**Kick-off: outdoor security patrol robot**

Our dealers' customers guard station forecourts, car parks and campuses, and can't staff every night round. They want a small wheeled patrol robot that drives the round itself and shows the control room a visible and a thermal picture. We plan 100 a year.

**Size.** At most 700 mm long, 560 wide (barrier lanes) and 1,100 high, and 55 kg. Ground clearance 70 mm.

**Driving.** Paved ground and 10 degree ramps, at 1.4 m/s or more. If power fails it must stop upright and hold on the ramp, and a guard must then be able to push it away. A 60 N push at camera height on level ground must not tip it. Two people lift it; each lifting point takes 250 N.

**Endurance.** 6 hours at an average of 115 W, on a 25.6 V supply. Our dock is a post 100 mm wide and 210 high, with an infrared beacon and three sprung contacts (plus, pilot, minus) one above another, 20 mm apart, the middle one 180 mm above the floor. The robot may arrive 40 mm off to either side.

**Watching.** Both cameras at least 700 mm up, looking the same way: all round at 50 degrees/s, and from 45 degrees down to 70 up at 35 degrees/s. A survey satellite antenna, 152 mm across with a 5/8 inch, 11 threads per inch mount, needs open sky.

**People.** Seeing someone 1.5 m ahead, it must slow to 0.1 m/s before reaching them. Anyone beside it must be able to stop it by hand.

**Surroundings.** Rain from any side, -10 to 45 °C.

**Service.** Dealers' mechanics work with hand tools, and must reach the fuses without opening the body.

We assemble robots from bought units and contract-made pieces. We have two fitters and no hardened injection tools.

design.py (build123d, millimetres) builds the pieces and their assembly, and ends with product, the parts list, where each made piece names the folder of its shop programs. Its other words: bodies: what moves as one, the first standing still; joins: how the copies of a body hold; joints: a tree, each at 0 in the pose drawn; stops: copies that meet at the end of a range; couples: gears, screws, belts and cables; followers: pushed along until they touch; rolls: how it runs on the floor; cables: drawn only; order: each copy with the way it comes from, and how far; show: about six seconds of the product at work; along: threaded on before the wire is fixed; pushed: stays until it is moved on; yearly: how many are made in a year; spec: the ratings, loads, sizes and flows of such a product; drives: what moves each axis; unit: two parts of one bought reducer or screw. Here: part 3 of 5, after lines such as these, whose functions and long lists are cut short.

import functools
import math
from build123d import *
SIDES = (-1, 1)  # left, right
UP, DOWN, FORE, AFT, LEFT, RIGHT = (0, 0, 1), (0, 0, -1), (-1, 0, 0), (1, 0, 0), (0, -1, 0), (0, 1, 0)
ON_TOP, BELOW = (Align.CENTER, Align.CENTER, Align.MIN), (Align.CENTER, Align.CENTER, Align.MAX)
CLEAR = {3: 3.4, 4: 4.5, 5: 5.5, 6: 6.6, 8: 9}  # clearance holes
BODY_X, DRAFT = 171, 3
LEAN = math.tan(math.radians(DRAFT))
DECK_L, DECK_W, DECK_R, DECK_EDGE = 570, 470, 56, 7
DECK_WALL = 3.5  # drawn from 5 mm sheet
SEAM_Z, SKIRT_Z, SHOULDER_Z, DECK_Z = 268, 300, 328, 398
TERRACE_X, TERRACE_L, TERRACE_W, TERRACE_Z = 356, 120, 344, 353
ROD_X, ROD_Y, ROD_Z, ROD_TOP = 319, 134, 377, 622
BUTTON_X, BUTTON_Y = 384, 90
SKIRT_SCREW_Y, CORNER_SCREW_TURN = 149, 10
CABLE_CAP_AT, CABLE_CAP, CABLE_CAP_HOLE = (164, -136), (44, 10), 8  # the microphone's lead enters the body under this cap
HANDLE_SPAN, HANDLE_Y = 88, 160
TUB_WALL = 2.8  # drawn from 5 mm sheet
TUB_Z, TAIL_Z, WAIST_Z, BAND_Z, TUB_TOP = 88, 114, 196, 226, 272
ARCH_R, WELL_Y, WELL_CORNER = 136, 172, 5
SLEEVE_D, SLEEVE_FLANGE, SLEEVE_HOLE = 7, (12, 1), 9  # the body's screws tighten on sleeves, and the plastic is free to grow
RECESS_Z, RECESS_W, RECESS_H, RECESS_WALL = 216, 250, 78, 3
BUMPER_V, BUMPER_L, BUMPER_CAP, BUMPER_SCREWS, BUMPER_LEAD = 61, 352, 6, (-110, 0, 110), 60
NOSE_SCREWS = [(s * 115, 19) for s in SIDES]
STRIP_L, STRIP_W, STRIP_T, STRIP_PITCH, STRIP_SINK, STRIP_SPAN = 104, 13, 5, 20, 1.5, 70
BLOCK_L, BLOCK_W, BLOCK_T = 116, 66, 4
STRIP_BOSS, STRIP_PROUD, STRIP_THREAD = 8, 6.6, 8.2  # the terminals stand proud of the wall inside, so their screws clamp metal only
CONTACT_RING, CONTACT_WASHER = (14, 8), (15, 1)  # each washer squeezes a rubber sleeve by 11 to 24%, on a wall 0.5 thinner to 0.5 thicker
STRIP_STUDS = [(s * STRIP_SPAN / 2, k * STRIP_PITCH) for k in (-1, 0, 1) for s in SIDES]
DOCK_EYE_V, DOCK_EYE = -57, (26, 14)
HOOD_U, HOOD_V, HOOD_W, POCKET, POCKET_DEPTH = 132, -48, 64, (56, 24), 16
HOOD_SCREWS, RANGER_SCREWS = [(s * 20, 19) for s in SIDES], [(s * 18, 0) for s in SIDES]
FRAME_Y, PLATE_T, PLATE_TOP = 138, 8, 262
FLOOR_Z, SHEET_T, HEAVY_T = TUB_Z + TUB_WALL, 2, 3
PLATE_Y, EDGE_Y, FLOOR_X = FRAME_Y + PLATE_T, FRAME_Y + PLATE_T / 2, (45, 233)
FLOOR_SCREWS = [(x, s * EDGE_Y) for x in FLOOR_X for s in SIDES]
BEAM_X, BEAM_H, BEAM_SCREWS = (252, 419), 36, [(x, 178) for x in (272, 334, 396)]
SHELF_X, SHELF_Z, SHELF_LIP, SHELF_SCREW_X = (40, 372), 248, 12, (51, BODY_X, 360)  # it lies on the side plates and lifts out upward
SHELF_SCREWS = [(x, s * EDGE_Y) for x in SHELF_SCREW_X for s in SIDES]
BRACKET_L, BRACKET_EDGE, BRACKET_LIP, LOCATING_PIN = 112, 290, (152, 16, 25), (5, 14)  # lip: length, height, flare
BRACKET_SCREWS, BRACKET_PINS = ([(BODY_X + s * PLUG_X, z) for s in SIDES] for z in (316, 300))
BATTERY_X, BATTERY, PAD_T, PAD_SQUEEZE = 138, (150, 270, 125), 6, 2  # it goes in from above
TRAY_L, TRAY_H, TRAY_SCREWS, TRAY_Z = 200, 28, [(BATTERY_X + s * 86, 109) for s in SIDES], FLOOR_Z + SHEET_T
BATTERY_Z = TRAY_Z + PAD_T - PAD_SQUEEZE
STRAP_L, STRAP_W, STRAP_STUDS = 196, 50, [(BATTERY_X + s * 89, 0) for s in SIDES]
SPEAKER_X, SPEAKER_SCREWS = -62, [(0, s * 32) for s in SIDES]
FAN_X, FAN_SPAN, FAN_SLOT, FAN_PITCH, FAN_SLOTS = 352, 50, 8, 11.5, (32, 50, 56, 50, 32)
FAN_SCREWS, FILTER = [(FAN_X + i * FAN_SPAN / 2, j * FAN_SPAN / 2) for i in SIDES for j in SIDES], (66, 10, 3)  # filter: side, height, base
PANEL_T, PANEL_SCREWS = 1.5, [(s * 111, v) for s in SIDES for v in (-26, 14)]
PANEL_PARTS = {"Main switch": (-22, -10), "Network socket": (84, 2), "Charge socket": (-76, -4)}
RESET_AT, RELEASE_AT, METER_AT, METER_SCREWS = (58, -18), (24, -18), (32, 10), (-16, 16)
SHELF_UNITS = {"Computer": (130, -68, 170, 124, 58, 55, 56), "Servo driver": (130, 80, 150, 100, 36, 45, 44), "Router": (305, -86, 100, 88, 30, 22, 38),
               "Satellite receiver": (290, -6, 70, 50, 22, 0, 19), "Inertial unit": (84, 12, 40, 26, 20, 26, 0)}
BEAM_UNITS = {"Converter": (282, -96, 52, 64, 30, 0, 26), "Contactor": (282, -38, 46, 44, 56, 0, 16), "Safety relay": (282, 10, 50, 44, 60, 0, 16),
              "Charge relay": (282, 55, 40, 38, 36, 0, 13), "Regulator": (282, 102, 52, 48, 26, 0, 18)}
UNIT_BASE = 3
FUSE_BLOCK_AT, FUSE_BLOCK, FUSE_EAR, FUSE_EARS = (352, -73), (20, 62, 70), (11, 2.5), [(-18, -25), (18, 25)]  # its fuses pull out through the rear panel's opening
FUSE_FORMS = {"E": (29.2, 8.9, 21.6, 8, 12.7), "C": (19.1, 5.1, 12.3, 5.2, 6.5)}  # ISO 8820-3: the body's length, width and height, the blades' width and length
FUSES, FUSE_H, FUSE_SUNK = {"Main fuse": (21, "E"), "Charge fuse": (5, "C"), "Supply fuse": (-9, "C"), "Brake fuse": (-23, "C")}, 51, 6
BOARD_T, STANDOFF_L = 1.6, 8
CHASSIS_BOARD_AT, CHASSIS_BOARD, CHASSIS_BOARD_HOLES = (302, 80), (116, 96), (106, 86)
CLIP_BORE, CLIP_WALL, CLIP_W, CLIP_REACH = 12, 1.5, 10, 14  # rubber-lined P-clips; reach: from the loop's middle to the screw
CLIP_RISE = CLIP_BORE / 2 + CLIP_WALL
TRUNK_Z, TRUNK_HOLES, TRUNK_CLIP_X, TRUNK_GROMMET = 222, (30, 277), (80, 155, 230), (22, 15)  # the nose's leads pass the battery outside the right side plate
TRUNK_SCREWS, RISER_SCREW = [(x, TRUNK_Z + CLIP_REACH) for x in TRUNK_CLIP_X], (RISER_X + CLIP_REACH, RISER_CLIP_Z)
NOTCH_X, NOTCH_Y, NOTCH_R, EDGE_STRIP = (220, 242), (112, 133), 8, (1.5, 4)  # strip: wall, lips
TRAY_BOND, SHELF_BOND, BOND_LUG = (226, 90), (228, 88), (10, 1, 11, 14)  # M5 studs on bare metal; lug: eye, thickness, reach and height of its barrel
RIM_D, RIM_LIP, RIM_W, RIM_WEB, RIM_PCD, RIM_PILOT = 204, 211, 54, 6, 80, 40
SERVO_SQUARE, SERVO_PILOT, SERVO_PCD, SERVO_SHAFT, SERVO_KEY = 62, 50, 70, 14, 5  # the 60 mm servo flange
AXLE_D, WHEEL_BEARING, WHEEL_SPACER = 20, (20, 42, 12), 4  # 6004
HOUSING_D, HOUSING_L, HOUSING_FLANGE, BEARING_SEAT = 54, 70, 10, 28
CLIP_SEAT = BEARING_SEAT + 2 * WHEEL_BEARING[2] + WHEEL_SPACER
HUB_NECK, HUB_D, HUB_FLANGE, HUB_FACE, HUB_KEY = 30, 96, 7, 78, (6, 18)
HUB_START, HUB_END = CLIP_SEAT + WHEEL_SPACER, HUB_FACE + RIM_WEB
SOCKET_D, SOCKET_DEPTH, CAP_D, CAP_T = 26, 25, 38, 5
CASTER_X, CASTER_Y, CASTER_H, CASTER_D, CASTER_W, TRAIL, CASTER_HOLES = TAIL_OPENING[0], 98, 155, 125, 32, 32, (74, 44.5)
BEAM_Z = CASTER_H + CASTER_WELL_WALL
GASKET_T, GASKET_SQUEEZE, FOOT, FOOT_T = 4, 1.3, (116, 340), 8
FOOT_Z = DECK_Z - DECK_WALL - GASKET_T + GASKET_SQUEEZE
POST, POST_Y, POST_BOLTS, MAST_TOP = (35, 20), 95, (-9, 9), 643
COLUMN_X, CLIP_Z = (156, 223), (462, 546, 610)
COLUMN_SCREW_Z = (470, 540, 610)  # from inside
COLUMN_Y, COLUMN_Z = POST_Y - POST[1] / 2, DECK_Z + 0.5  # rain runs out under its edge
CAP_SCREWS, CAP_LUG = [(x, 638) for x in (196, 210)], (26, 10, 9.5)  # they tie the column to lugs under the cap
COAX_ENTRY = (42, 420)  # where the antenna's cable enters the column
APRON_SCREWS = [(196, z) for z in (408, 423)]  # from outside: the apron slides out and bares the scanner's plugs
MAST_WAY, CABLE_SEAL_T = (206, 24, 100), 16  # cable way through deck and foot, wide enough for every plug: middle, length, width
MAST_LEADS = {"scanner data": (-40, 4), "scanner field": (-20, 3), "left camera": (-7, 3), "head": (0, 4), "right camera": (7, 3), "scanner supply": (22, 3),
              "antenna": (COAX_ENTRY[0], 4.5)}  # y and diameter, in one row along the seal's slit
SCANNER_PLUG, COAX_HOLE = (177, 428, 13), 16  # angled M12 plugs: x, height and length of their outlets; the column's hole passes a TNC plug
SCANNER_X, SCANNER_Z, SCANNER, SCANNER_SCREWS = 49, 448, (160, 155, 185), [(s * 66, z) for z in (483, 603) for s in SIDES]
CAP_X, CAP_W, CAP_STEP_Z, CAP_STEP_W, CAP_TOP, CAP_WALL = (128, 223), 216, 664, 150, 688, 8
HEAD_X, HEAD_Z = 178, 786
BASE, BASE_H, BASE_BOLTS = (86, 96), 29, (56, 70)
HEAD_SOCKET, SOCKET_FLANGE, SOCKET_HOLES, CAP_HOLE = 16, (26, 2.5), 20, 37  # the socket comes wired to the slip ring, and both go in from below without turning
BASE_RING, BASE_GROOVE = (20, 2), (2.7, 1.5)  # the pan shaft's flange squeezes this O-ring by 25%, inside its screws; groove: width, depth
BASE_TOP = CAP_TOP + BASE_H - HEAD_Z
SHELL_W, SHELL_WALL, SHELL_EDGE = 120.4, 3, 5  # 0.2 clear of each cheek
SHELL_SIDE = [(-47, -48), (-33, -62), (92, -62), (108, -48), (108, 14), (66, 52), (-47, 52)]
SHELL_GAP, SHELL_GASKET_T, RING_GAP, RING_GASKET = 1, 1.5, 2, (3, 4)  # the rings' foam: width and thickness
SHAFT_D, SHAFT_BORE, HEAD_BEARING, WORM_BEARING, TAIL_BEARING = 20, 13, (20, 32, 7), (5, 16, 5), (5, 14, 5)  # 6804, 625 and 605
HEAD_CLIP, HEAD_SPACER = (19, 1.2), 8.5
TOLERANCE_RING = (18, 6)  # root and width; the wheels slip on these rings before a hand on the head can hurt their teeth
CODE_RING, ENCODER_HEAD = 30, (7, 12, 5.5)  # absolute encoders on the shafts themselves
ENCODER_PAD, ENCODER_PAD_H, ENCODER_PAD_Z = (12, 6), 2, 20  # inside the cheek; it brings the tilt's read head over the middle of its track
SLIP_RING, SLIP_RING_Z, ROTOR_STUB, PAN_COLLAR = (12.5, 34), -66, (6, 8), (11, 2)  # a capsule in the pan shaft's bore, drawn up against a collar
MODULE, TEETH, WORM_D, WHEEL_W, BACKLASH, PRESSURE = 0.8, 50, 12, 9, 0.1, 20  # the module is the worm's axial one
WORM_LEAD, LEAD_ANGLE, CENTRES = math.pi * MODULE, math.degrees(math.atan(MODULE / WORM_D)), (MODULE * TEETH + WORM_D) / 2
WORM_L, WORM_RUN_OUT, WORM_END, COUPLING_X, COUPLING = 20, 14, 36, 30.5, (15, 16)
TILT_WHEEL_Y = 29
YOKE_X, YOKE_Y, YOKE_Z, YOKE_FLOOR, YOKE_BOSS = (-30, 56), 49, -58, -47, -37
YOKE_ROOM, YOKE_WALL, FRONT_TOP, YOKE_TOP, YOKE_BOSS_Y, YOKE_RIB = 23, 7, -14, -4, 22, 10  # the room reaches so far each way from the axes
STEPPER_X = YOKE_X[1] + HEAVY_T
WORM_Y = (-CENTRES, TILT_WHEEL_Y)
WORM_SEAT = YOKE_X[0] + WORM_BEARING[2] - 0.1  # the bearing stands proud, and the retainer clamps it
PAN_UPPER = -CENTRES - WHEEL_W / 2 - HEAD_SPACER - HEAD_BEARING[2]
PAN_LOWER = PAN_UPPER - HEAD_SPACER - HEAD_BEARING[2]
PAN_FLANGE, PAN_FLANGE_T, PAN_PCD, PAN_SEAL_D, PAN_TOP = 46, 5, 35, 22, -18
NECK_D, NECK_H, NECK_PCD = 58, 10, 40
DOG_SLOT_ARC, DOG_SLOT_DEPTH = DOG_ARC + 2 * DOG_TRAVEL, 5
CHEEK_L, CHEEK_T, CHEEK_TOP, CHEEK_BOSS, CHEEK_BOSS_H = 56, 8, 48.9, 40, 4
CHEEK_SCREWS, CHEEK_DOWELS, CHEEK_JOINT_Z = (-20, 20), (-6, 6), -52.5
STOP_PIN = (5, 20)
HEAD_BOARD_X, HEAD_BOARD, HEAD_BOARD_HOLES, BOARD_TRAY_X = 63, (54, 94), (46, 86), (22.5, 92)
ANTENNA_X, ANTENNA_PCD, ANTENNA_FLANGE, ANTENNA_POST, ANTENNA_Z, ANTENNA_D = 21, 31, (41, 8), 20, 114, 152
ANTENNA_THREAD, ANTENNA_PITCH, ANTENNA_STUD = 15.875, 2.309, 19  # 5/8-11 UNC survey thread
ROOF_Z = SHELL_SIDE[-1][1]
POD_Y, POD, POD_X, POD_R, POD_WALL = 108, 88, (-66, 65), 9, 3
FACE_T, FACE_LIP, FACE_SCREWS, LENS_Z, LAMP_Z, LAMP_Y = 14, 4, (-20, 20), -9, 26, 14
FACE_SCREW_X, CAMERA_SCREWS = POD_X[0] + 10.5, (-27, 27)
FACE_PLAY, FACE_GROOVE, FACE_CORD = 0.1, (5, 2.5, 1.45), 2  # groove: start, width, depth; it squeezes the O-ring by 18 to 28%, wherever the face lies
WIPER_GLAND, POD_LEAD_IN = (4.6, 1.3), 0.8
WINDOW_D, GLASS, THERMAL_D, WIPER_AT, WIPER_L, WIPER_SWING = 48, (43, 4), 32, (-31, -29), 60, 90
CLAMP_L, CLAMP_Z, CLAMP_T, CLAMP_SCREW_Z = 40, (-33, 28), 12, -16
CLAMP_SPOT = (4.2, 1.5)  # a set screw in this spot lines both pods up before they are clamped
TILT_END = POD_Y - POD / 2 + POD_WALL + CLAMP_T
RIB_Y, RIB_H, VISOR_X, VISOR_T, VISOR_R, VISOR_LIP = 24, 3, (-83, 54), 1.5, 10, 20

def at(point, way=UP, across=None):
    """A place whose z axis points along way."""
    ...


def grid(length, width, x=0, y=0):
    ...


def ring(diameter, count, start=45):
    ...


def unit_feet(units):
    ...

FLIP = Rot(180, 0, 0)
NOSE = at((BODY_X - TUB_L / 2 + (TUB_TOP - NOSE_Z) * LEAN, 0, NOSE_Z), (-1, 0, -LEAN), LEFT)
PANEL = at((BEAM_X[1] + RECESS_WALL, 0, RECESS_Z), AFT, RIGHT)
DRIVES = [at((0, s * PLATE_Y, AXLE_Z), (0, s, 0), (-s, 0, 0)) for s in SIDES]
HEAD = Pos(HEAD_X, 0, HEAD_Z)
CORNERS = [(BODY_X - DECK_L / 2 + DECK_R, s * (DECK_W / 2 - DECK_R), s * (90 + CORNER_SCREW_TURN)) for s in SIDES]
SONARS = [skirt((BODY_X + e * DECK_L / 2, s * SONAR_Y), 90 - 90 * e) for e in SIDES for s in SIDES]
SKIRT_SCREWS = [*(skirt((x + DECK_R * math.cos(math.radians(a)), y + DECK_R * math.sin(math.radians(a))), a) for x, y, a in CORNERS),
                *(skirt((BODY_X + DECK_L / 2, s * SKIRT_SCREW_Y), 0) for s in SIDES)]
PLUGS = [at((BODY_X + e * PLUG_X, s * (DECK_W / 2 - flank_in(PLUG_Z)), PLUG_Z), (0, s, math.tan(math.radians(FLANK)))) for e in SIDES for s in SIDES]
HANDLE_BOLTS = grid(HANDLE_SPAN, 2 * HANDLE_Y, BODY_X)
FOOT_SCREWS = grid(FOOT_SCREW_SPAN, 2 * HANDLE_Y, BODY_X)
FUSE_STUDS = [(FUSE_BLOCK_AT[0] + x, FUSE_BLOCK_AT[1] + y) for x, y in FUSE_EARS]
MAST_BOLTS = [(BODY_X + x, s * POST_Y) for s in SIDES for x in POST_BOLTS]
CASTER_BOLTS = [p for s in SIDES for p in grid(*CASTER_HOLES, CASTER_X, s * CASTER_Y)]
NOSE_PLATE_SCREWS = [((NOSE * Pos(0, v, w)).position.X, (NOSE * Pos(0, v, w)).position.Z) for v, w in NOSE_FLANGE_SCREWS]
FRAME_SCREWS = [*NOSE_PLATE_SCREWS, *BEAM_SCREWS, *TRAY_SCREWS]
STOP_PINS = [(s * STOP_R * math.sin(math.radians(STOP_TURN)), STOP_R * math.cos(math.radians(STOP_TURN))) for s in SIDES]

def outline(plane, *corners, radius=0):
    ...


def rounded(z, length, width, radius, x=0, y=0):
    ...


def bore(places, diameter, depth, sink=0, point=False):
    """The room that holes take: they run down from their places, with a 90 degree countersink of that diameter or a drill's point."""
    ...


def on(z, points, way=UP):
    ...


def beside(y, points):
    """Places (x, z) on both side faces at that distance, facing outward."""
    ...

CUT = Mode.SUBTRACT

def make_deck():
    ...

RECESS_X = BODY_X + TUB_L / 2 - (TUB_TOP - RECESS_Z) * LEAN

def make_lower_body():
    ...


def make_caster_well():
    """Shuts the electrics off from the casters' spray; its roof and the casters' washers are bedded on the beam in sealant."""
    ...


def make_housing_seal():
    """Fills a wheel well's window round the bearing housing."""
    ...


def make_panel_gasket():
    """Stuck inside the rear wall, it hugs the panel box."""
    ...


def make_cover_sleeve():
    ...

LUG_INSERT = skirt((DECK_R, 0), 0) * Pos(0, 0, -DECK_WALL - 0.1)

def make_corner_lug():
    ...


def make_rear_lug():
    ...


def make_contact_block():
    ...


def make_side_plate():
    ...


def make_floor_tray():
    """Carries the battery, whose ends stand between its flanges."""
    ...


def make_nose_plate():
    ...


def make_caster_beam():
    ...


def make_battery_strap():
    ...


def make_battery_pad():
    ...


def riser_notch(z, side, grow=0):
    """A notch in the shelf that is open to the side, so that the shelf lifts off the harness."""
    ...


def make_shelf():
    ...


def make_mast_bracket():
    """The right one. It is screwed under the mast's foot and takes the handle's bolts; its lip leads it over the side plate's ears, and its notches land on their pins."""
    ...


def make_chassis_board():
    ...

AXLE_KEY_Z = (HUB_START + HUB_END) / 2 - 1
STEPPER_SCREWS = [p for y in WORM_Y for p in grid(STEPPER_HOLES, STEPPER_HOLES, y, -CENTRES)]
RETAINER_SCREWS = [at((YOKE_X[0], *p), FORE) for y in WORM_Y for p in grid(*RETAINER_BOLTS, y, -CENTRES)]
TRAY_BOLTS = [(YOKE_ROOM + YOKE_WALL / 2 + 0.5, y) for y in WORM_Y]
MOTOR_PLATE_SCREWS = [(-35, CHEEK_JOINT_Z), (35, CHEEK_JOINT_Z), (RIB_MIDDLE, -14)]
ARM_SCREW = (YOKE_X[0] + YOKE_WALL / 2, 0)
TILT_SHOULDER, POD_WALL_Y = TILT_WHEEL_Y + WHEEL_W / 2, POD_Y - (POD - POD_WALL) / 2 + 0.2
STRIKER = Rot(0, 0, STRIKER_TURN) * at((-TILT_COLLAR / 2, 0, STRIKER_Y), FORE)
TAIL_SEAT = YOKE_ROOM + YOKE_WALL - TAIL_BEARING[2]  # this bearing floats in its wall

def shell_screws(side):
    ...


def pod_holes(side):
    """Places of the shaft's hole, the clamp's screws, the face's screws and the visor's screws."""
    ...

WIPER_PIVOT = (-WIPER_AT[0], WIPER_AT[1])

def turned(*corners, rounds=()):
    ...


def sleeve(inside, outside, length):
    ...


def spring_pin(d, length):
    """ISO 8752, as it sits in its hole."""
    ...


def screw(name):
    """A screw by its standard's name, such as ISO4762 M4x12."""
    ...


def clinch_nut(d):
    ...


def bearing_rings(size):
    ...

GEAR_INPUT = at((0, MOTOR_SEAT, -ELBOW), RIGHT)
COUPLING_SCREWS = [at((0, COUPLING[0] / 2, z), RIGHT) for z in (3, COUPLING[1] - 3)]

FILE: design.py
def make_caster_core():
    w = CASTER_W / 2
    half = [(6.05, w + 4.2), (11, w + 4.2), (11, w), (19, w), (21, w - 7), (41, w - 7), (44, w - 1), (50, w - 1), (50, 5), (53, 5)]
    return turned(*half, *((r, -z) for r, z in reversed(half)))


def make_caster_tread():
    r, w = CASTER_D / 2, CASTER_W / 2
    return turned((50, -w), (r - 1.5, -w), (r, -5), (r, 5), (r - 1.5, w), (50, w), (50, 5), (53, 5), (53, -5), (50, -5), rounds=[(r - 1.5, -w, 5), (r - 1.5, w, 5)])


def scanner_plan(z, inset=0):
    """The scanner's outline: square behind, bowed in front."""
    x0, x1, y = SCANNER_X + inset, SCANNER_X + SCANNER[0], SCANNER[1] / 2 - inset
    with BuildSketch(Plane.XY.offset(z)) as plan:
        with BuildLine():
            Polyline((x0 + 38, -y), (x1, -y), (x1, y), (x0 + 38, y))
            ThreePointArc((x0 + 38, y), (x0, 0), (x0 + 38, -y))
        make_face()
        fillet(plan.vertices().group_by(Axis.X)[0], 26)
    return plan.sketch


SCANNER_HOOD = (519, 626, 150)  # from, to, and how far back it reaches


def hood_room():
    return outline(Plane.XZ, (0, SCANNER_HOOD[0]), (SCANNER_HOOD[2], SCANNER_HOOD[0]), (SCANNER_HOOD[2], SCANNER_HOOD[1]), (0, SCANNER_HOOD[1]), radius=16)


def make_scanner():
    bosses = [at((COLUMN_X[1] - HEAVY_T, y, z), AFT) for y, z in SCANNER_SCREWS]
    with BuildPart() as scanner:
        extrude(scanner_plan(SCANNER_Z), SCANNER[2])
        extrude(hood_room(), SCANNER[1], both=True, mode=CUT)
        extrude(outline(Plane.XZ, (0, SCANNER_Z + 34), (SCANNER_X - 4, SCANNER_Z + 24), (SCANNER_X + 20, SCANNER_Z), (0, SCANNER_Z)), SCANNER[1], both=True, mode=CUT)
        with Locations(at((SCANNER_X + 9, -26, SCANNER_Z + 17), (-1, -0.25, -0.7))):  # service socket
            Cylinder(7, 10)
        panel = at((SCANNER_X + 8, 0, SCANNER_Z + 12), (-1, 0, -1), LEFT)
        extrude(panel * rounded(0, 26, 13, 4, -2), -0.6, mode=CUT)  # display window and five status lamps
        with Locations([panel * Pos(u, -10, 0) for u in range(-20, 21, 8)[:5]]):
            Cylinder(1.8, 1.2)
        with Locations(bosses):
            Cylinder(7, 12, align=BELOW)
        x, z, outlet = SCANNER_PLUG
        for y in (MAST_LEADS[f"scanner {name}"][0] for name in ("supply", "data", "field")):  # angled M12 plugs
            with Locations((x, y, SCANNER_Z)):
                Cylinder(7, SCANNER_Z - z + 7, align=BELOW)
            with Locations(at((x, y, z), AFT)):
                Cylinder(5, outlet, align=ON_TOP)
        add(bore(bosses, 6, 8), mode=CUT)
    return scanner.part


def make_scanner_hood():
    low, high = SCANNER_HOOD[0] + 23, SCANNER_HOOD[1] - 26
    with BuildPart() as hood:
        extrude(scanner_plan(SCANNER_HOOD[0], 1), low - SCANNER_HOOD[0])
        extrude(scanner_plan(high, 1), SCANNER_HOOD[1] - high)
        with Locations((SCANNER_X + 84, 0, low)):
            Cone(73, 58, high - low, align=ON_TOP)
        with Locations((SCANNER_HOOD[2] - 7, 0, low)):
            Box(14, SCANNER[1] - 2, high - low, align=ON_TOP)
        extrude(hood_room(), SCANNER[1], both=True, mode=Mode.INTERSECT)
        add(bore([at((SCANNER_X, 0, z), FORE) for z in (low - 12, high + 14)], 8, 4), mode=CUT)
        heads = beside(SCANNER[1] / 2 - 1, [(SCANNER_HOOD[2] - 24, low - 13)])  # the hood's screws
        with Locations(heads):
            Cylinder(3.5, 1, align=ON_TOP)
        with BuildSketch(*(Plane(head) for head in heads)):
            RegularPolygon(1.7, 6)
        extrude(amount=1, mode=CUT)
    return hood.part


def make_satellite_antenna():
    r = ANTENNA_D / 2
    with BuildPart() as antenna:
        with BuildSketch(Plane.XZ):
            with BuildLine():
                Polyline((0, 20), (ANTENNA_THREAD / 2, 20), (ANTENNA_THREAD / 2, 0), (30, 0), (44, 17), (r - 4, 31), (r, 35), (r, 37), (r - 1.5, 37), (r - 1.5, 39), (r, 39), (r - 2, 43))
                ThreePointArc((r - 2, 43), (40, 57.5), (0, 63))
                Line((0, 63), (0, 20))
            make_face()
        revolve(axis=Axis.Z)
        with Locations((*COAX_PLUG, 2)):  # TNC plug
            Cylinder(6.5, 22, align=ON_TOP)
    return antenna.part


COAX_PLUG = (34, 26)


def make_rod_antenna():
    top = ROD_TOP - ROD_Z
    return turned((0, 62), (9.5, 62), (9.5, top - 22), (10.5, top - 22), (10.5, top), (0, top), rounds=[(10.5, top, 2)])


def make_rod_base():
    return turned((0, -16), (8, -16), (8, 0), (11, 0), (11, 4), (9, 4), (9, 10), (10.5, 10), (10.5, 30), (9, 30), (9, 34), (10.5, 34), (10.5, 62), (0, 62))


def make_handle():
    x = HANDLE_SPAN / 2
    with BuildPart() as handle:
        for s in SIDES:
            loft([rounded(0, 27, 21, 4, s * x), rounded(39, 15, 16, 4, s * (x - 3))])
        extrude(rounded(31, HANDLE_SPAN - 2, 15, 4), 9)
        add(bore(on(41, [(s * x, 0) for s in SIDES]), CLEAR[6], 41), mode=CUT)
        add(bore(on(41, [(s * x, 0) for s in SIDES]), 10.6, 29), mode=CUT)
    return handle.part


def panel_part(thread, behind, *front, rounds=()):
    """A round control whose thread passes a panel at z = 0; front: its outline outside."""
    return turned((0, -behind), (thread / 2 - 1, -behind), (thread / 2 - 1, -14), (thread / 2, -14), (thread / 2, 0), *front, (0, front[-1][1]), rounds=rounds)


def make_main_switch():
    with BuildPart() as switch:
        add(panel_part(22, 40, (19, 0), (19, 5), (15, 6), (14, 12)))
        extrude(rounded(12, 9, 32, 4), 10)
    return switch.part


def make_lamp_dome():
    with BuildPart() as dome:
        with BuildSketch(Plane.XZ):
            with BuildLine():
                Polyline((0, 38), (0, 11), (26, 11))
                ThreePointArc((26, 11), (18.5, 30), (0, 38))
            make_face()
        revolve(axis=Axis.Z)
    return dome.part


def make_bumper():
    with BuildSketch(Plane.YZ) as profile:
        with BuildLine():
            Polyline((-14, 18), (-14, 0), (14, 0), (14, 18))
            ThreePointArc((14, 18), (0, 32), (-14, 18))
        make_face()
    skin = profile.sketch - offset(profile.sketch, -0.8, kind=Kind.INTERSECTION)
    with BuildPart() as bumper:
        extrude(profile.sketch, BUMPER_L / 2, both=True)
        for s in SIDES:  # the seams of its end caps
            extrude(Pos(s * (BUMPER_L / 2 - BUMPER_CAP), 0, 0) * skin, 0.5, both=True, mode=CUT)
        add(bore(on(0, [(u, 0) for u in BUMPER_SCREWS], DOWN), 4, 9), mode=CUT)
    return bumper.part


def boxed(length, width, height, feet, d=4, fins=0, plugs=()):
    """A cased unit with tapped feet; plugs: (x, y) of sockets on its lid."""
    with BuildPart() as unit:
        extrude(rounded(0, length, width, 3), height)
        if fins:
            with Locations((0, 0, height)):
                with GridLocations(0, (width - 30) / fins, 1, fins):
                    Box(length - 50, 4, 8, align=BELOW, mode=CUT)
        for x, y in plugs:
            extrude(rounded(height, 10, 14, 1, x, y), 5)
        add(bore(on(0, feet, DOWN), d, min(8, height - 1)), mode=CUT)
    return unit.part


def unit_plugs(name):
    """Sockets along the rear edge of a unit's lid; the three largest and the safety relay have a row in front too."""
    _, _, length, width, *_ = {**SHELF_UNITS, **BEAM_UNITS}[name]
    count = max(1, (width - 4) // 18)
    return [(e * (length / 2 - 8), 18 * (k - (count - 1) / 2)) for e in ((1, -1) if length >= 100 or name == "Safety relay" else (1,)) for k in range(count)]

def make_unit(name):
    """A cased unit on a base plate; the case is recessed round its screws."""
    _, _, length, width, height, a, b = {**SHELF_UNITS, **BEAM_UNITS}[name]
    feet = sorted(set(grid(2 * a, 2 * b)))
    with BuildPart() as unit:
        add(boxed(length, width, height, [], fins=10 * (length >= 150), plugs=unit_plugs(name)))
        extrude(rounded(0, max(length, 2 * a + 12), width, 3), UNIT_BASE)
        for x, y in feet * bool(b):
            extrude(rounded(UNIT_BASE, 11, 22, 4, x, y + math.copysign(5.5, y)), height, mode=CUT)
        add(bore(on(UNIT_BASE, feet), CLEAR[4], UNIT_BASE), mode=CUT)
    return unit.part


FUSE_SEATS = {name: at((FUSE_BLOCK[0] / 2 - FUSE_SUNK, y, FUSE_H), AFT, UP) for name, (y, _) in FUSES.items()}


def make_fuse(name, play=0, pinch=0):
    """A blade fuse whose body stands on z = 0; with play and pinch, its socket, whose spring clips close on the blades."""
    length, width, height, blade, reach = FUSE_FORMS[FUSES[name][1]]
    with BuildPart() as fuse:
        extrude(rounded(0, length + play, width + play, 1), height)
        with GridLocations(length / 2, 0, 2, 1):
            Box(blade, 0.8 - pinch, reach + play, align=BELOW)
    return fuse.part


def make_fuse_block():
    with BuildPart() as block:
        extrude(rounded(0, *FUSE_BLOCK[:2], 2), FUSE_BLOCK[2])
        with BuildSketch():
            for x, y in FUSE_EARS:
                SlotCenterPoint((x / 2, y), (x, y), FUSE_EAR[0])
        extrude(amount=FUSE_EAR[1])
        add(bore(on(FUSE_EAR[1], FUSE_EARS), CLEAR[5], FUSE_EAR[1]), mode=CUT)
        add([seat * make_fuse(name, 0.4, 0.04) for name, seat in FUSE_SEATS.items()], mode=CUT)
    return block.part


def make_battery():
    with BuildPart() as battery:
        extrude(rounded(0, *BATTERY[:2], 6), BATTERY[2])
        with Locations((BATTERY[0] / 2, -100, 100), (BATTERY[0] / 2, 60, 100)):  # power plug, charge and data plug
            Box(16, 26, 16)
        for s in SIDES:  # sunk grips
            extrude(rounded(BATTERY[2], 100, 56, 8, 0, s * 95), -28, mode=CUT)
            extrude(rounded(BATTERY[2], 104, 14, 0, 0, s * 95), -7)
    return battery.part


def make_fan_filter():
    """Its louvred lid snaps off for a new mat; the mat isn't drawn."""
    side, height, base = FILTER
    screws = on(height, grid(FAN_SPAN, FAN_SPAN))
    with BuildPart() as cover:
        extrude(rounded(0, side, side, 5), height)
        with BuildSketch():
            with GridLocations(0, 7, 1, 6):
                SlotOverall(40, 5)
        extrude(amount=height, mode=CUT)
        add(bore(screws, 9, height - base), mode=CUT)
        add(bore(screws, CLEAR[4], height), mode=CUT)
    return cover.part


def make_brake_release():
    with BuildPart() as switch:
        add(panel_part(12, 26, (7.5, 0), (7.5, 2), (6, 3)))
        Box(1.5, 6, 6, align=ON_TOP, mode=CUT)  # keyhole
    return switch.part


def make_fan():
    with BuildPart() as fan:
        extrude(rounded(0, 60, 60, 4), 15)
        Cylinder(28, 15, align=ON_TOP, mode=CUT)
        Cylinder(12, 14, align=ON_TOP)
        with Locations((0, 0, 7)):
            with PolarLocations(20, 7):
                Box(18, 11, 1.2, rotation=(35, 0, 0))
        add(bore(on(15, grid(FAN_SPAN, FAN_SPAN)), 4, 15), mode=CUT)
    return fan.part


def make_speaker():
    with BuildPart() as speaker:
        extrude(rounded(0, 50, 76, 12), 7)
        add(turned((0, 0), (24, 0), (24, 8), (15, 13), (15, 20), (0, 20)))
        add(turned((0, 0), (21, 0), (7, 6), (0, 4)), mode=CUT)
        add(bore(on(7, SPEAKER_SCREWS), 4, 7), mode=CUT)
    return speaker.part


def make_camera(lens):
    """A camera block whose front lies at z = 0, with two ears."""
    with BuildPart() as camera:
        extrude(rounded(0, 42, 42, 4), -46)
        extrude(rounded(0, 62, 12, 3), -2)
        Cylinder(lens / 2, 6, align=ON_TOP)
        add(bore(on(0, [(u, 0) for u in CAMERA_SCREWS]), CLEAR[3], 2), mode=CUT)
    return camera.part


def make_wiper():
    with BuildPart() as wiper:
        add(turned((0, 1), (5.5, 1), (5.5, 7), (4, 8.5), (0, 8.5)))
        extrude(rounded(3, 7, 10, 2, 0, 5), 3)
        add(make_wiper_shaft(), mode=CUT)
    return wiper.part


def make_wiper_shaft():
    with BuildPart() as shaft:
        add(turned((0, -9.9), (1.5, -9.9), (1.5, 7), (0, 7)))
        with Locations((0, 1, 0.5)):  # flat that turns the arm
            Box(4, 1, 7, align=(Align.CENTER, Align.MIN, Align.MIN), mode=CUT)
    return shaft.part


WIPER_MIDDLE = WIPER_L / 2 + 6


def make_wiper_spring():
    """The arm is a leaf of 6 x 0.3, set 2.5 further than it sits: it bears with 1 N on the blade's middle."""
    with BuildPart() as leaf:
        extrude(rounded(6, 6, WIPER_MIDDLE - 3, 1, 0, WIPER_MIDDLE / 2 + 4.5), 0.3)
    return leaf.part


def make_wiper_blade():
    """The blade rocks on a saddle under the arm's tip, so its lip lies on the glass from end to end."""
    with BuildPart() as blade:
        extrude(rounded(2, 3, WIPER_L - 14, 1, 0, WIPER_MIDDLE), 2.5)
        extrude(rounded(2, 1, WIPER_L - 14, 0, 0, WIPER_MIDDLE), -2.1)
        with Locations(at((0, WIPER_MIDDLE, 4.7), AFT)):
            Cylinder(1.5, 5)
    return blade.part


def barbed(hole, length, *front):
    """A soft body that snaps into a hole in the deck; front: its outline outside."""
    r, barb = hole / 2 + 0.1, -DECK_WALL - 0.5
    return turned((0, -length), (r - 1.1, -length), (r + 0.6, barb), (r, barb), (r, 0), *front)


def grommet(hole, bore_d, wall):
    r, inside = hole / 2, bore_d / 2
    return turned((inside, -wall - 1.5), (r + 1, -wall - 1.5), (r + 1, -wall), (r, -wall), (r, 0), (r + 2, 0), (r + 1, 2), (inside, 2))


def make_cable_clip():
    with BuildPart() as clip:
        extrude(rounded(0, 11, 13, 2), 1.5)
        extrude(rounded(0, 9, 8, 1), 8)
        add(bore([at((0, 8, 4), RIGHT)], 5, 16), mode=CUT)
    return clip.part


def make_loom_clip():
    """A P-clip as its screw closes it; the loop's axis lies along x."""
    loop = at((0, -CLIP_REACH, CLIP_RISE), AFT)
    with BuildPart() as clip:
        extrude(rounded(0, CLIP_W, CLIP_REACH + 3, 0, 0, 3.5 - CLIP_REACH / 2), CLIP_WALL)
        with Locations(loop):
            Cylinder(CLIP_RISE, CLIP_W)
            Cylinder(CLIP_BORE / 2, CLIP_W, mode=CUT)
        add(bore(on(CLIP_WALL, [(0, 0)]), CLEAR[4], CLIP_WALL), mode=CUT)
    return clip.part


def make_notch_strip():
    """The right one, as it lies bent into the shelf's notch."""
    wall, lips = EDGE_STRIP
    with BuildPart() as strip:
        extrude(riser_notch(wall, 1, lips), -SHEET_T - 2 * wall)
        extrude(riser_notch(wall, 1, -wall), -SHEET_T - 2 * wall, mode=CUT)
        extrude(riser_notch(0, 1, lips) - riser_notch(0, 1), -SHEET_T, mode=CUT)
        split(bisect_by=Plane((0, NOTCH_Y[1], 0), z_dir=LEFT))
    return strip.part


def make_lip_strip():
    wall, lips = EDGE_STRIP
    with BuildPart() as strip:
        extrude(rounded(-lips, SHEET_T + 2 * wall, 2 * PLATE_Y, 0), lips + wall)
        extrude(rounded(-lips, SHEET_T, 2 * PLATE_Y, 0), lips, mode=CUT)
    return strip.part


def make_bond_lug():
    """An angled cable lug whose barrel stands upright."""
    eye, thickness, reach, height = BOND_LUG
    with BuildPart() as lug:
        Cylinder(eye / 2, thickness, align=ON_TOP)
        extrude(rounded(0, reach, 5, 0, reach / 2), thickness)
        with Locations((reach, 0, 0)):
            Cylinder(3, height, align=ON_TOP)
        add(bore(on(thickness, [(0, 0)]), 5.3, thickness), mode=CUT)
    return lug.part


def make_cable_tie():
    with BuildPart() as tie:
        add(sleeve(4.5, 6.5, 2.5))
        extrude(rounded(-0.5, 3.5, 4, 0.5, 4.5), 3.5)
        extrude(rounded(0, 14, 1, 0, 12), 2.5)
    return tie.part


# Where every copy stands

def up(places, *heights):
    return [p * Pos(0, 0, z) for p in places for z in heights]


def within(frames, places):
    return [frame * p for frame in (frames if isinstance(frames, list) else [frames]) for p in places]


def behind(places, depth):
    """Places on the far face of a wall of that thickness, facing away from it."""
    return [p * Pos(0, 0, -depth) * FLIP for p in places]


HERE = [Pos(0, 0, 0)]
GEARBOXES = up(DRIVES, -PLATE_T)
SERVOS = within(GEARBOXES, [GEAR_INPUT * FLIP])
CASTERS = [Pos(CASTER_X, s * CASTER_Y, 0) for s in SIDES]
CASTER_WHEELS = within(CASTERS, [at((TRAIL, 0, CASTER_D / 2), RIGHT)])
HOODS = [NOSE * Pos(s * HOOD_U, HOOD_V, 0) for s in SIDES]
PAN, TILT = HEAD * at((0, 0, 0), UP, LEFT), HEAD * at((0, 0, 0), RIGHT, DOWN)
WORMS = [HEAD * at((0, y, -CENTRES), AFT, toward) for y, toward in zip(WORM_Y, (RIGHT, UP))]
COUPLINGS = [HEAD * at((COUPLING_X, y, -CENTRES), AFT, RIGHT) for y in WORM_Y]
STEPPERS = within(COUPLINGS, [Pos(0, 0, STEPPER_X - COUPLING_X) * Rot(0, 180, 0)])
CHEEKS = [HEAD * at((0, s * YOKE_Y, 0), (0, s, 0), (-s, 0, 0)) for s in SIDES]
PODS = [HEAD * Pos(0, s * POD_Y, 0) for s in SIDES]
FACES = within(PODS, [at((POD_X[0], 0, 0), FORE, LEFT)])
CLAMPS = [HEAD * Pos(0, s * (TILT_END - CLAMP_T / 2), 0) * Rot(90, 0, 0) for s in SIDES]
WIPER = FACES[0] * Pos(*WIPER_PIVOT, 0)
RODS = on(ROD_Z, [(ROD_X, s * ROD_Y) for s in SIDES])
STOP, LAMP = on(TERRACE_Z, [(BUTTON_X, s * BUTTON_Y) for s in SIDES])
CONTROLS = within(PANEL, on(PANEL_T, PANEL_PARTS.values()))
RESET, RELEASE, METER = within(PANEL, on(PANEL_T, [RESET_AT, RELEASE_AT, METER_AT]))
LUGS = [*(Pos(x, y, 0) * Rot(0, 0, a) for x, y, a in CORNERS), *(Pos(BODY_X + DECK_L / 2 - DECK_R, s * SKIRT_SCREW_Y, 0) for s in SIDES)]
CLIPS = [at((BODY_X, -POST_Y - POST[1] / 2, z), LEFT) for z in CLIP_Z]
RETAINER_X, READ_R = WORM_SEAT - WORM_BEARING[2], (CODE_RING + ENCODER_HEAD[0]) / 2 + 0.5
BOARD_POSTS = [*on(SHELF_Z - SHEET_T, grid(*CHASSIS_BOARD_HOLES, *CHASSIS_BOARD_AT)), *within(HEAD, on(YOKE_TOP, grid(*HEAD_BOARD_HOLES, HEAD_BOARD_X)))]
BEAM_TOP, BATTERY_TOP = BEAM_Z + HEAVY_T, BATTERY_Z + BATTERY[2]
TERMINALS = behind(within(NOSE, on(0, STRIP_STUDS)), TUB_WALL + STRIP_PROUD)
SLEEVES = [*within(NOSE, on(0, NOSE_SCREWS)), *on(TUB_Z, FLOOR_SCREWS, DOWN)]
HEAD_JACK = at((HEAD_X, 0, CAP_TOP), DOWN)
FUSE_HOLDER = Pos(*FUSE_BLOCK_AT, BEAM_TOP)
NOSE_CLIPS = [NOSE * at((u, BUMPER_V, -TUB_WALL - SHEET_T), DOWN, FORE) for u in BUMPER_SCREWS]
PLATE_CLIPS = [*(at((x, PLATE_Y, z), RIGHT, FORE) for x, z in TRUNK_SCREWS), *(at((RISER_SCREW[0], s * FRAME_Y, RISER_SCREW[1]), (0, -s, 0), (0, 0, -s)) for s in SIDES)]
BOND_LUGS = [at((*TRAY_BOND, TRAY_Z), UP, LEFT), at((*TRAY_BOND, TRAY_Z + BOND_LUG[1]), UP, RIGHT), at((*SHELF_BOND, SHELF_Z), UP, LEFT)]
COAX_LOOP = [Vector(112, 62, 44), Vector(ANTENNA_X + COAX_PLUG[0], COAX_PLUG[1], 76)]  # the last corners of the antenna's cable, in the head
SPOT_FLOOR = SHAFT_D / 2 - CLAMP_SPOT[1] - 0.2  # where a set screw's tip seats in the drill's cone

# Screws that touch metal only go in with medium threadlocker, which also seals those that pass a roof or a pod's wall
# Screws and nuts on or beside plastic stay dry, as threadlocker cracks it: the screws have a nylon patch and take 0.8 N m at most. The terminals' screws stay bare.
SCREWS = {
    "Frame screw": ("ISO7380 M5x14", beside(PLATE_Y, FRAME_SCREWS)),
    "Bracket screw": ("ISO7380 M6x12", beside(PLATE_Y + HEAVY_T, BRACKET_SCREWS)),
    "Shelf screw": ("ISO7380 M4x10", on(SHELF_Z, SHELF_SCREWS)),
    "Body screw": ("ISO7380 M4x10", up(SLEEVES[:2], SLEEVE_FLANGE[1])),
    "Floor screw": ("ISO7380 M4x12", up(SLEEVES[2:], SLEEVE_FLANGE[1])),
    "Bumper screw": ("ISO7380 M4x12", up(NOSE_CLIPS, CLIP_WALL)),
    "Clip screw": ("ISO7380 M4x8", up(PLATE_CLIPS, CLIP_WALL)),
    "Caster bolt": ("ISO4762 M8x16", on(BEAM_TOP, CASTER_BOLTS)),
    "Contact screw": ("ISO7380 M4x8", up(TERMINALS, CONTACT_WASHER[1])),
    "Hood screw": ("ISO7380 M3x8", behind(within(HOODS, on(0, HOOD_SCREWS)), TUB_WALL)),
    "Ranger screw": ("ISO7380 M3x6", behind(within(HOODS, on(0, RANGER_SCREWS)), POCKET_DEPTH)),
    "Speaker screw": ("ISO7380 M4x10", on(TUB_Z, [(SPEAKER_X + x, y) for x, y in SPEAKER_SCREWS], DOWN)),
    "Beam unit screw": ("ISO7380 M4x10", on(BEAM_TOP + UNIT_BASE, unit_feet(BEAM_UNITS))),
    "Fan screw": ("ISO7380 M4x16", on(CASTER_H - FILTER[2], FAN_SCREWS, DOWN)),
    "Shelf unit screw": ("ISO7380 M4x8", on(SHELF_Z + UNIT_BASE, unit_feet(SHELF_UNITS))),
    "Board screw": ("ISO7380 M3x6", up(BOARD_POSTS, STANDOFF_L + BOARD_T)),
    "Panel screw": ("ISO7380 M4x10", within(PANEL, on(PANEL_T, PANEL_SCREWS))),
    "Meter screw": ("ISO7380 M3x6", behind(within(METER, on(0, [(u, 0) for u in METER_SCREWS])), PANEL_T)),
    "Gearbox screw": ("ISO4762 M5x25", within(DRIVES, on(HOUSING_FLANGE, ring(SERVO_PCD, 4)))),
    "Servo screw": ("ISO4762 M5x16", behind(within(SERVOS, on(0, ring(SERVO_PCD, 4))), 7)),
    "Axle screw": ("ISO10642 M6x20", up(DRIVES, HUB_END + CAP_T)),
    "Rim screw": ("ISO4762 M5x12", within(DRIVES, on(HUB_END, ring(RIM_PCD, 6, 0)))),
    "Skirt screw": ("ISO7380 M4x10", SKIRT_SCREWS),
    "Handle bolt": ("ISO4762 M6x35", on(DECK_Z + 12, HANDLE_BOLTS)),
    "Foot screw": ("ISO10642 M6x16", on(FOOT_Z, FOOT_SCREWS)),
    "Post bolt": ("ISO4762 M6x20", on(FOOT_Z - FOOT_T - 1, MAST_BOLTS, DOWN)),
    "Mast bolt": ("ISO4762 M6x25", on(CAP_STEP_Z - 7, MAST_BOLTS)),
    "Column screw": ("ISO7380 M4x10", behind(beside(COLUMN_Y, [(BODY_X, z) for z in COLUMN_SCREW_Z]), HEAVY_T)),
    "Apron screw": ("ISO7380 M4x8", beside(COLUMN_Y, APRON_SCREWS)),
    "Cap screw": ("ISO7380 M4x10", beside(COLUMN_Y, CAP_SCREWS)),
    "Scanner screw": ("ISO7380 M6x10", [at((COLUMN_X[1], y, z), AFT) for y, z in SCANNER_SCREWS]),
    "Base bolt": ("ISO4762 M6x20", on(CAP_TOP - CAP_WALL, grid(*BASE_BOLTS, HEAD_X), DOWN)),
    "Socket screw": ("ISO7380 M3x8", within(HEAD_JACK, on(SOCKET_FLANGE[1], grid(SOCKET_HOLES, SOCKET_HOLES)))),
    "Pan shaft screw": ("ISO10642 M4x12", within(HEAD, on(BASE_TOP, ring(PAN_PCD, 4)))),
    "Neck screw": ("ISO10642 M3x16", within(HEAD, on(YOKE_Z - NECK_H, ring(NECK_PCD, 4), DOWN))),
    "Cheek screw": ("ISO10642 M4x16", within(CHEEKS, on(CHEEK_T, [(x, CHEEK_JOINT_Z) for x in CHEEK_SCREWS]))),
    "Stepper screw": ("ISO7380 M3x6", [HEAD * at((YOKE_X[1], y, z), FORE) for y, z in STEPPER_SCREWS]),
    "Motor plate screw": ("ISO7380 M4x10", [HEAD * at((STEPPER_X, y, z), AFT) for y, z in MOTOR_PLATE_SCREWS]),
    "Retainer screw": ("ISO7380 M3x8", within(HEAD, up(RETAINER_SCREWS, YOKE_X[0] - RETAINER_X + HEAVY_T))),
    "Worm set screw": ("ISO4026 M3x5", within(COUPLINGS, [COUPLING_SCREWS[0], COUPLING_SCREWS[1] * Pos(0, 0, -0.5)])),
    "Arm screw": ("ISO7380 M3x8", within(HEAD, on(FRONT_TOP + 2.5, [ARM_SCREW]))),
    "Tray screw": ("ISO7380 M3x8", within(HEAD, on(YOKE_TOP + SHEET_T, TRAY_BOLTS))),
    "Shell screw": ("ISO10642 M3x10", within(HEAD, [p for s in SIDES for p in shell_screws(s)])),
    "Antenna screw": ("ISO4762 M4x14", within(HEAD * Pos(ANTENNA_X, 0, ROOF_Z), on(ANTENNA_FLANGE[1], ring(ANTENNA_PCD, 4)))),
    "Clamp bolt": ("ISO10642 M4x12", [pod * p for pod, s in zip(PODS, SIDES) for p in pod_holes(s)[1]]),
    "Pinch screw": ("ISO4762 M5x35", within(CLAMPS, [at((-CLAMP_L / 2, CLAMP_SCREW_Z, 0), FORE)])),
    "Clamp set screw": ("ISO4026 M4x10", within(CLAMPS, [at((-SPOT_FLOOR - 10, 0, 0), FORE)])),
    "Face screw": ("ISO10642 M3x8", within(PODS, pod_holes(1)[2])),
    "Camera screw": ("ISO7380 M3x8", behind(within(FACES, on(0, [(u, LENS_Z) for u in CAMERA_SCREWS])), FACE_T + 2)),
    "Visor screw": ("ISO7380 M3x6", within(PODS, up(pod_holes(1)[3], VISOR_T))),
}

# Clinch nuts: thread, the sheet that holds them, and their places
CLINCH_NUTS = {
    "Tray nut": (5, "Floor tray-1", behind(beside(FRAME_Y, TRAY_SCREWS), SHEET_T)),
    "Nose nut": (5, "Nose plate-1", behind(beside(FRAME_Y, NOSE_PLATE_SCREWS), SHEET_T)),
    "Body nut": (4, "Nose plate-1", behind(SLEEVES[:2], TUB_WALL + SHEET_T)),
    "Beam unit nut": (4, "Caster beam-1", on(BEAM_Z, unit_feet(BEAM_UNITS), DOWN)),
    "Apron nut": (4, "Mast apron-1", behind(beside(COLUMN_Y - HEAVY_T, APRON_SCREWS), SHEET_T)),
    "Beam nut": (5, "Caster beam-1", behind(beside(FRAME_Y, BEAM_SCREWS), HEAVY_T)),
    "Panel nut": (4, "Caster beam-1", behind(within(PANEL, on(0, PANEL_SCREWS)), RECESS_WALL + HEAVY_T)),
    "Shelf nut": (4, "Shelf-1", on(SHELF_Z - SHEET_T, unit_feet(SHELF_UNITS), DOWN)),
    "Bracket nut": (6, ["Mast bracket-1", "Mast bracket-2"], on(FOOT_Z - FOOT_T - HEAVY_T, sorted([*HANDLE_BOLTS, *FOOT_SCREWS], key=lambda p: p[1]), DOWN)),
}

PLACES = {
    **{name: places for name, (_, places) in SCREWS.items()}, **{name: places for name, (_, _, places) in CLINCH_NUTS.items()},
    **{name: HERE for name in ("Deck", "Lower body", "Caster well", "Floor tray", "Caster beam", "Battery strap", "Shelf", "Mast column", "Mast apron", "Mast cap", "Scanner", "Scanner hood")},
    **{name: [HEAD] for name in ("Head base", "Neck ring", "Yoke", "Front shell", "Rear shell")},
    **{name: [Pos(x, y, z)] for units, z in ((SHELF_UNITS, SHELF_Z), (BEAM_UNITS, BEAM_TOP)) for name, (x, y, *_) in units.items()},
    **{name: [place] for name, place in zip(PANEL_PARTS, CONTROLS)},
    "Side plate": [Pos(0, y, 0) * Rot(90, 0, 0) for y in (-FRAME_Y, PLATE_Y)], "Nose plate": [NOSE], "Corner lug": LUGS[:2], "Rear lug": LUGS[2:], "Lug insert": within(LUGS, [LUG_INSERT]),
    "Battery": [Pos(BATTERY_X, 0, BATTERY_Z)], "Battery pad": [*on(TRAY_Z, [(BATTERY_X, s * 85) for s in SIDES]), Pos(BATTERY_X, 0, BATTERY_TOP - PAD_SQUEEZE)],
    "Strap stud": on(FLOOR_Z, STRAP_STUDS), "Strap nut": on(TRAY_Z + SHEET_T, STRAP_STUDS), "Locating pin": beside(FRAME_Y, BRACKET_PINS),
    "Fuse block": [FUSE_HOLDER], **{name: [FUSE_HOLDER * seat] for name, seat in FUSE_SEATS.items()}, "Fuse stud": on(BEAM_Z, FUSE_STUDS), "Fuse nut": on(BEAM_TOP + FUSE_EAR[1], FUSE_STUDS),
    "Bond stud": [*on(FLOOR_Z, [TRAY_BOND]), *on(SHELF_Z - SHEET_T, [SHELF_BOND])], "Bond lug": BOND_LUGS, "Bond nut": up(BOND_LUGS[1:], BOND_LUG[1]),
    "Loom clip": [*NOSE_CLIPS, *PLATE_CLIPS], "Plate grommet": [at((x, PLATE_Y, TRUNK_Z), RIGHT) for x in TRUNK_HOLES],
    "Notch strip": [Pos(0, 0, SHELF_Z - SHEET_T) * FLIP, Pos(0, 0, SHELF_Z)], "Lip strip": [Pos(SHELF_X[1] - SHEET_T / 2, 0, SHELF_Z + SHELF_LIP)],
    "Panel gasket": [at((RECESS_X - TUB_WALL, 0, RECESS_Z), (-1, 0, LEAN), RIGHT)], "Fan filter": on(CASTER_H, [(FAN_X, 0)], DOWN),
    "Cover sleeve": SLEEVES, "Mast bracket": [Pos(BODY_X, 0, 0) * Rot(0, 0, 90 - 90 * s) for s in SIDES],
    "Handle sleeve": on(FOOT_Z, HANDLE_BOLTS), "Cable seal": [Pos(MAST_WAY[0], 0, FOOT_Z + 1)], "Sealing washer": on(FOOT_Z - FOOT_T, MAST_BOLTS, DOWN),
    "Standoff": BOARD_POSTS, "Chassis board": [Pos(*CHASSIS_BOARD_AT, SHELF_Z - SHEET_T + STANDOFF_L)], "Fan": [Pos(FAN_X, 0, BEAM_TOP)], "Speaker": [Pos(SPEAKER_X, 0, FLOOR_Z)],
    "Bumper": [NOSE * Pos(0, BUMPER_V, 0)], "Contact block": [NOSE], "Contact strip": [NOSE * Pos(0, k * STRIP_PITCH, BLOCK_T - STRIP_SINK) for k in (-1, 0, 1)],
    "Contact washer": TERMINALS, "Contact ring": up(TERMINALS, -(STRIP_PROUD + CONTACT_RING[1]) / 2), "Dock receiver": [NOSE * Pos(0, DOCK_EYE_V, 0)],
    "Sensor hood": HOODS, "Hood insert": within(HOODS, on(0, HOOD_SCREWS, DOWN)), "Range sensor": up(HOODS, 2 - POCKET_DEPTH),
    "Panel box": [PANEL], "Rear panel": [PANEL], "Reset button": [RESET], "Brake release": [RELEASE], "Battery meter": [METER], "Reset nut": behind([RESET, RELEASE], PANEL_T),
    "Control nut": [*behind(CONTROLS, PANEL_T), *behind([STOP, LAMP], DECK_WALL)],
    "Stop button": [STOP], "Stop mushroom": [STOP], "Lamp base": [LAMP], "Lamp dome": [LAMP], "Rod base": RODS, "Rod antenna": RODS, "Rod nut": behind(RODS, DECK_WALL),
    "Ultrasonic sensor": SONARS, "Deck plug": PLUGS, "Handle": [Pos(BODY_X, s * HANDLE_Y, DECK_Z) for s in SIDES],
    "Gearbox": GEARBOXES, "Gearbox output": GEARBOXES, "Gearbox input": within(GEARBOXES, [GEAR_INPUT]), "Servo motor": SERVOS, "Servo rotor": SERVOS,
    "Bearing housing": DRIVES, "Housing seal": up(DRIVES, WELL_Y - PLATE_Y - 4.5), "Axle": DRIVES, "Hub": DRIVES, "Axle cap": up(DRIVES, HUB_END), "Rim": up(DRIVES, HUB_FACE), "Tyre": up(DRIVES, HUB_FACE),
    **{name: up(DRIVES, BEARING_SEAT, CLIP_SEAT - WHEEL_BEARING[2]) for name in ("Wheel bearing inner", "Wheel bearing outer")},
    "Axle spacer": up(DRIVES, BEARING_SEAT + WHEEL_BEARING[2], CLIP_SEAT), "Housing spacer": up(DRIVES, BEARING_SEAT + WHEEL_BEARING[2]),
    "Housing circlip": up(DRIVES, CLIP_SEAT), "Wheel seal": up(DRIVES, HOUSING_L - 7.7), "Hub key": within(DRIVES, [Pos(3.5 - AXLE_D / 2, 0, AXLE_KEY_Z)]),
    "Caster plate": CASTERS, "Caster fork": CASTERS, "Caster core": CASTER_WHEELS, "Caster tread": CASTER_WHEELS,
    "Caster washer": on(CASTER_H, CASTER_BOLTS), "Caster nut": on(CASTER_H - 3, CASTER_BOLTS, DOWN),
    "Mast foot": [Pos(0, 0, FOOT_Z)], "Deck gasket": [Pos(0, 0, FOOT_Z)], "Mast post": [Pos(BODY_X, s * POST_Y, FOOT_Z) * Rot(0, 0, 90 - 90 * s) for s in SIDES],
    "Cable clip": CLIPS, "Microphone": [CLIPS[2] * at((0, 0, 4), RIGHT)], "Column grommet": [at((COLUMN_X[1], *COAX_ENTRY), AFT)],
    "Cable cap": on(DECK_Z, [CABLE_CAP_AT]), "Head socket": [HEAD_JACK], "Head plug": [HEAD_JACK], "Slip ring arm": [HEAD],
    "Base ring": up([HEAD], BASE_TOP - PAN_FLANGE_T - BASE_GROOVE[1] / 2), "Stop dog": up([HEAD], BASE_TOP - DOG_SLOT_DEPTH),
    "Cable tie": [HEAD * at(COAX_LOOP[1] + (COAX_LOOP[0] - COAX_LOOP[1]) / 5, COAX_LOOP[0] - COAX_LOOP[1], RIGHT)],
    **{name: [HEAD * Pos(0, 0, SLIP_RING_Z)] for name in ("Slip ring", "Slip ring rotor")},
    **{name: up(WORMS, TAIL_SEAT) for name in ("Tail bearing inner", "Tail bearing outer")}, "Coupling": COUPLINGS, "Motor plate": [HEAD * at((YOKE_X[1], 0, 0), AFT, RIGHT)],
    "Pan shaft": [PAN], "Tilt shaft": [TILT], "Worm wheel": [PAN * Pos(0, 0, -CENTRES), TILT * Pos(0, 0, TILT_WHEEL_Y)], "Worm": WORMS, "Stepper": STEPPERS, "Stepper rotor": STEPPERS,
    **{name: [*up([PAN], PAN_UPPER, PAN_LOWER), *CHEEKS] for name in ("Head bearing inner", "Head bearing outer")},
    **{name: up(WORMS, RETAINER_X) for name in ("Worm bearing inner", "Worm bearing outer")},
    "Worm retainer": [HEAD * at((RETAINER_X, 0, -CENTRES), FORE, RIGHT)], "Worm nut": behind(WORMS, -RETAINER_X),
    "Shell gasket": [HEAD * at((-SHELL_GAP / 2, 0, 0), AFT, RIGHT)], "Desiccant": [HEAD * at((SHELL_SIDE[0][0] + SHELL_WALL, 0, 10), AFT, RIGHT)],
    "Lower shell gasket": [HEAD * at((SHELL_GASKET_T - SHELL_GAP / 2, 0, 0), FORE, LEFT), HEAD * at((-SHELL_GAP / 2, 0, 0), AFT, RIGHT)],
    "Boss gasket": up(CHEEKS, CHEEK_T), "Neck gasket": up([HEAD], YOKE_Z - RING_GASKET[1]),
    "Pan spacer": up([PAN], PAN_UPPER - HEAD_SPACER), "Yoke spacer": up([PAN], PAN_UPPER - HEAD_SPACER),

    "Pan seal": up([PAN], YOKE_Z - NECK_H + 0.5), "Tilt seal": up(CHEEKS, HEAD_BEARING[2] + 0.7), "Cheek": CHEEKS,
    "Tolerance ring": [PAN * Pos(0, 0, -CENTRES - TOLERANCE_RING[1] / 2), TILT * Pos(0, 0, TILT_WHEEL_Y - TOLERANCE_RING[1] / 2)],
    "Shaft circlip": [PAN * Pos(0, 0, WHEEL_W / 2 - CENTRES), *up([TILT], TILT_WHEEL_Y - WHEEL_W / 2 - HEAD_CLIP[1], -YOKE_Y)],
    "Cheek dowel": within(CHEEKS, on(CHEEK_T - 16, [(x, CHEEK_JOINT_Z) for x in CHEEK_DOWELS])),
    "Stop pin": [*within(CHEEKS[1], on(CHEEK_T - STOP_PIN[1], STOP_PINS)), TILT * STRIKER * Pos(0, 0, -6.2)],
    "Code ring": [PAN * Pos(0, 0, PAN_UPPER + HEAD_BEARING[2]), TILT * Pos(0, 0, HEAD_CLIP[1] + HEAD_SPACER - YOKE_Y) * FLIP],
    "Encoder head": [HEAD * Pos(-READ_R, 0, YOKE_BOSS), CHEEKS[0] * at((0, READ_R, -ENCODER_PAD_H), DOWN, RIGHT)],
    "Board tray": [HEAD * Pos(0, 0, YOKE_TOP)], "Head board": [HEAD * Pos(HEAD_BOARD_X, 0, YOKE_TOP + STANDOFF_L)],
    "Antenna post": [HEAD * Pos(ANTENNA_X, 0, ROOF_Z)], "Satellite antenna": [HEAD * Pos(ANTENNA_X, 0, ANTENNA_Z)],
    "Antenna boot": [HEAD * at((ANTENNA_X + COAX_PLUG[0], COAX_PLUG[1], ANTENNA_Z + 2), DOWN)],
    "Left pod": PODS[:1], "Right pod": PODS[1:], "Left visor": PODS[:1], "Right visor": PODS[1:], "Pod clamp": CLAMPS, "Camera face": FACES[:1], "Thermal face": FACES[1:],
    "Camera": [FACES[0] * Pos(0, LENS_Z, -FACE_T)], "Thermal camera": [FACES[1] * Pos(0, LENS_Z, -FACE_T)],
    "Camera window": [FACES[0] * Pos(0, LENS_Z, -GLASS[1])], "Window bezel": [FACES[0] * Pos(0, LENS_Z, -2)], "Thermal window": [FACES[1] * Pos(0, LENS_Z, -5)],
    "Infrared lamp": within(FACES[0], on(-FACE_T, [(s * LAMP_Y, LAMP_Z) for s in SIDES])), "Light sensor": [FACES[1] * Pos(0, LAMP_Z, -FACE_T)],
    "Wiper motor": [WIPER], "Wiper shaft": [WIPER], "Wiper": [WIPER], "Wiper spring": [WIPER], "Wiper blade": [WIPER], "Wiper ring": up([WIPER], WIPER_GLAND[1] / 2 - 3),
    "Face ring": up(FACES, -FACE_GROOVE[0] - FACE_GROOVE[1] / 2), "Pod ring": within(HEAD, beside(POD_WALL_Y, [(0, 0)])),
}


def copies(name, piece):
    return [place * piece for place in PLACES[name]]


def screws(name):
    return copies(name, screw(SCREWS[name][0]))


def clinched(name):
    return copies(name, clinch_nut(CLINCH_NUTS[name][0]))


def flanged(outside, thickness, body, depth):
    """A rectangular-cased unit with a bezel, as it sits in a window."""
    with BuildPart() as part:
        extrude(rounded(0, *outside, 2.5), thickness)
        extrude(rounded(0, *body, 2), -depth)
    return part.part


if __name__ == "__main__":
    wheel_rings, head_rings, worm_rings, tail_rings = map(bearing_rings, (WHEEL_BEARING, HEAD_BEARING, WORM_BEARING, TAIL_BEARING))
    assembly = Compound(children=[
        *copies("Lower body", make_lower_body()),  # Lower body
        *copies("Deck", make_deck()),  # Deck
        *copies("Caster well", make_caster_well()),  # Caster well
        *copies("Housing seal", make_housing_seal()),  # Housing seal
        *copies("Panel gasket", make_panel_gasket()),  # Panel gasket
        *copies("Cover sleeve", make_cover_sleeve()),  # Cover sleeve
        *copies("Corner lug", make_corner_lug()),  # Corner lug
        *copies("Rear lug", make_rear_lug()),  # Rear lug
        *copies("Side plate", make_side_plate()),  # Side plate
        *copies("Floor tray", make_floor_tray()),  # Floor tray
        *copies("Nose plate", make_nose_plate()),  # Nose plate
        *copies("Caster beam", make_caster_beam()),  # Caster beam
        *copies("Shelf", make_shelf()),  # Shelf
        *copies("Mast bracket", make_mast_bracket()),  # Mast bracket
        *copies("Locating pin", spring_pin(*LOCATING_PIN)),  # Locating pin
        *copies("Battery strap", make_battery_strap()),  # Battery strap
        *copies("Battery pad", make_battery_pad()),  # Battery pad
        *copies("Battery", make_battery()),  # Battery
        *copies("Chassis board", make_chassis_board()),  # Chassis board
        *copies("Computer", make_unit("Computer")),  # Computer
        *copies("Servo driver", make_unit("Servo driver")),  # Servo driver
        *copies("Router", make_unit("Router")),  # Router
        *copies("Satellite receiver", make_unit("Satellite receiver")),  # Satellite receiver
        *copies("Inertial unit", make_unit("Inertial unit")),  # Inertial unit
        *copies("Fuse block", make_fuse_block()),  # Fuse block
        *copies("Main fuse", make_fuse("Main fuse")),  # Main fuse
        *copies("Charge fuse", make_fuse("Charge fuse")),  # Charge fuse
        *copies("Supply fuse", make_fuse("Supply fuse")),  # Supply fuse
        *copies("Brake fuse", make_fuse("Brake fuse")),  # Brake fuse
        *copies("Contactor", make_unit("Contactor")),  # Contactor
        *copies("Safety relay", make_unit("Safety relay")),  # Safety relay
        *copies("Charge relay", make_unit("Charge relay")),  # Charge relay
        *copies("Converter", make_unit("Converter")),  # Converter
        *copies("Regulator", make_unit("Regulator")),  # Regulator
        *copies("Loom clip", make_loom_clip()),  # Loom clip
        *copies("Plate grommet", grommet(*TRUNK_GROMMET, PLATE_T)),  # Plate grommet
        *copies("Notch strip", make_notch_strip()),  # Notch strip
        *copies("Lip strip", make_lip_strip()),  # Lip strip
        *copies("Bond lug", make_bond_lug()),  # Bond lug
        *copies("Fan", make_fan()),  # Fan
        *copies("Fan filter", make_fan_filter()),  # Fan filter
        *copies("Speaker", make_speaker()),  # Speaker
        *copies("Bumper", make_bumper()),  # Bumper
        *copies("Contact block", make_contact_block()),  # Contact block
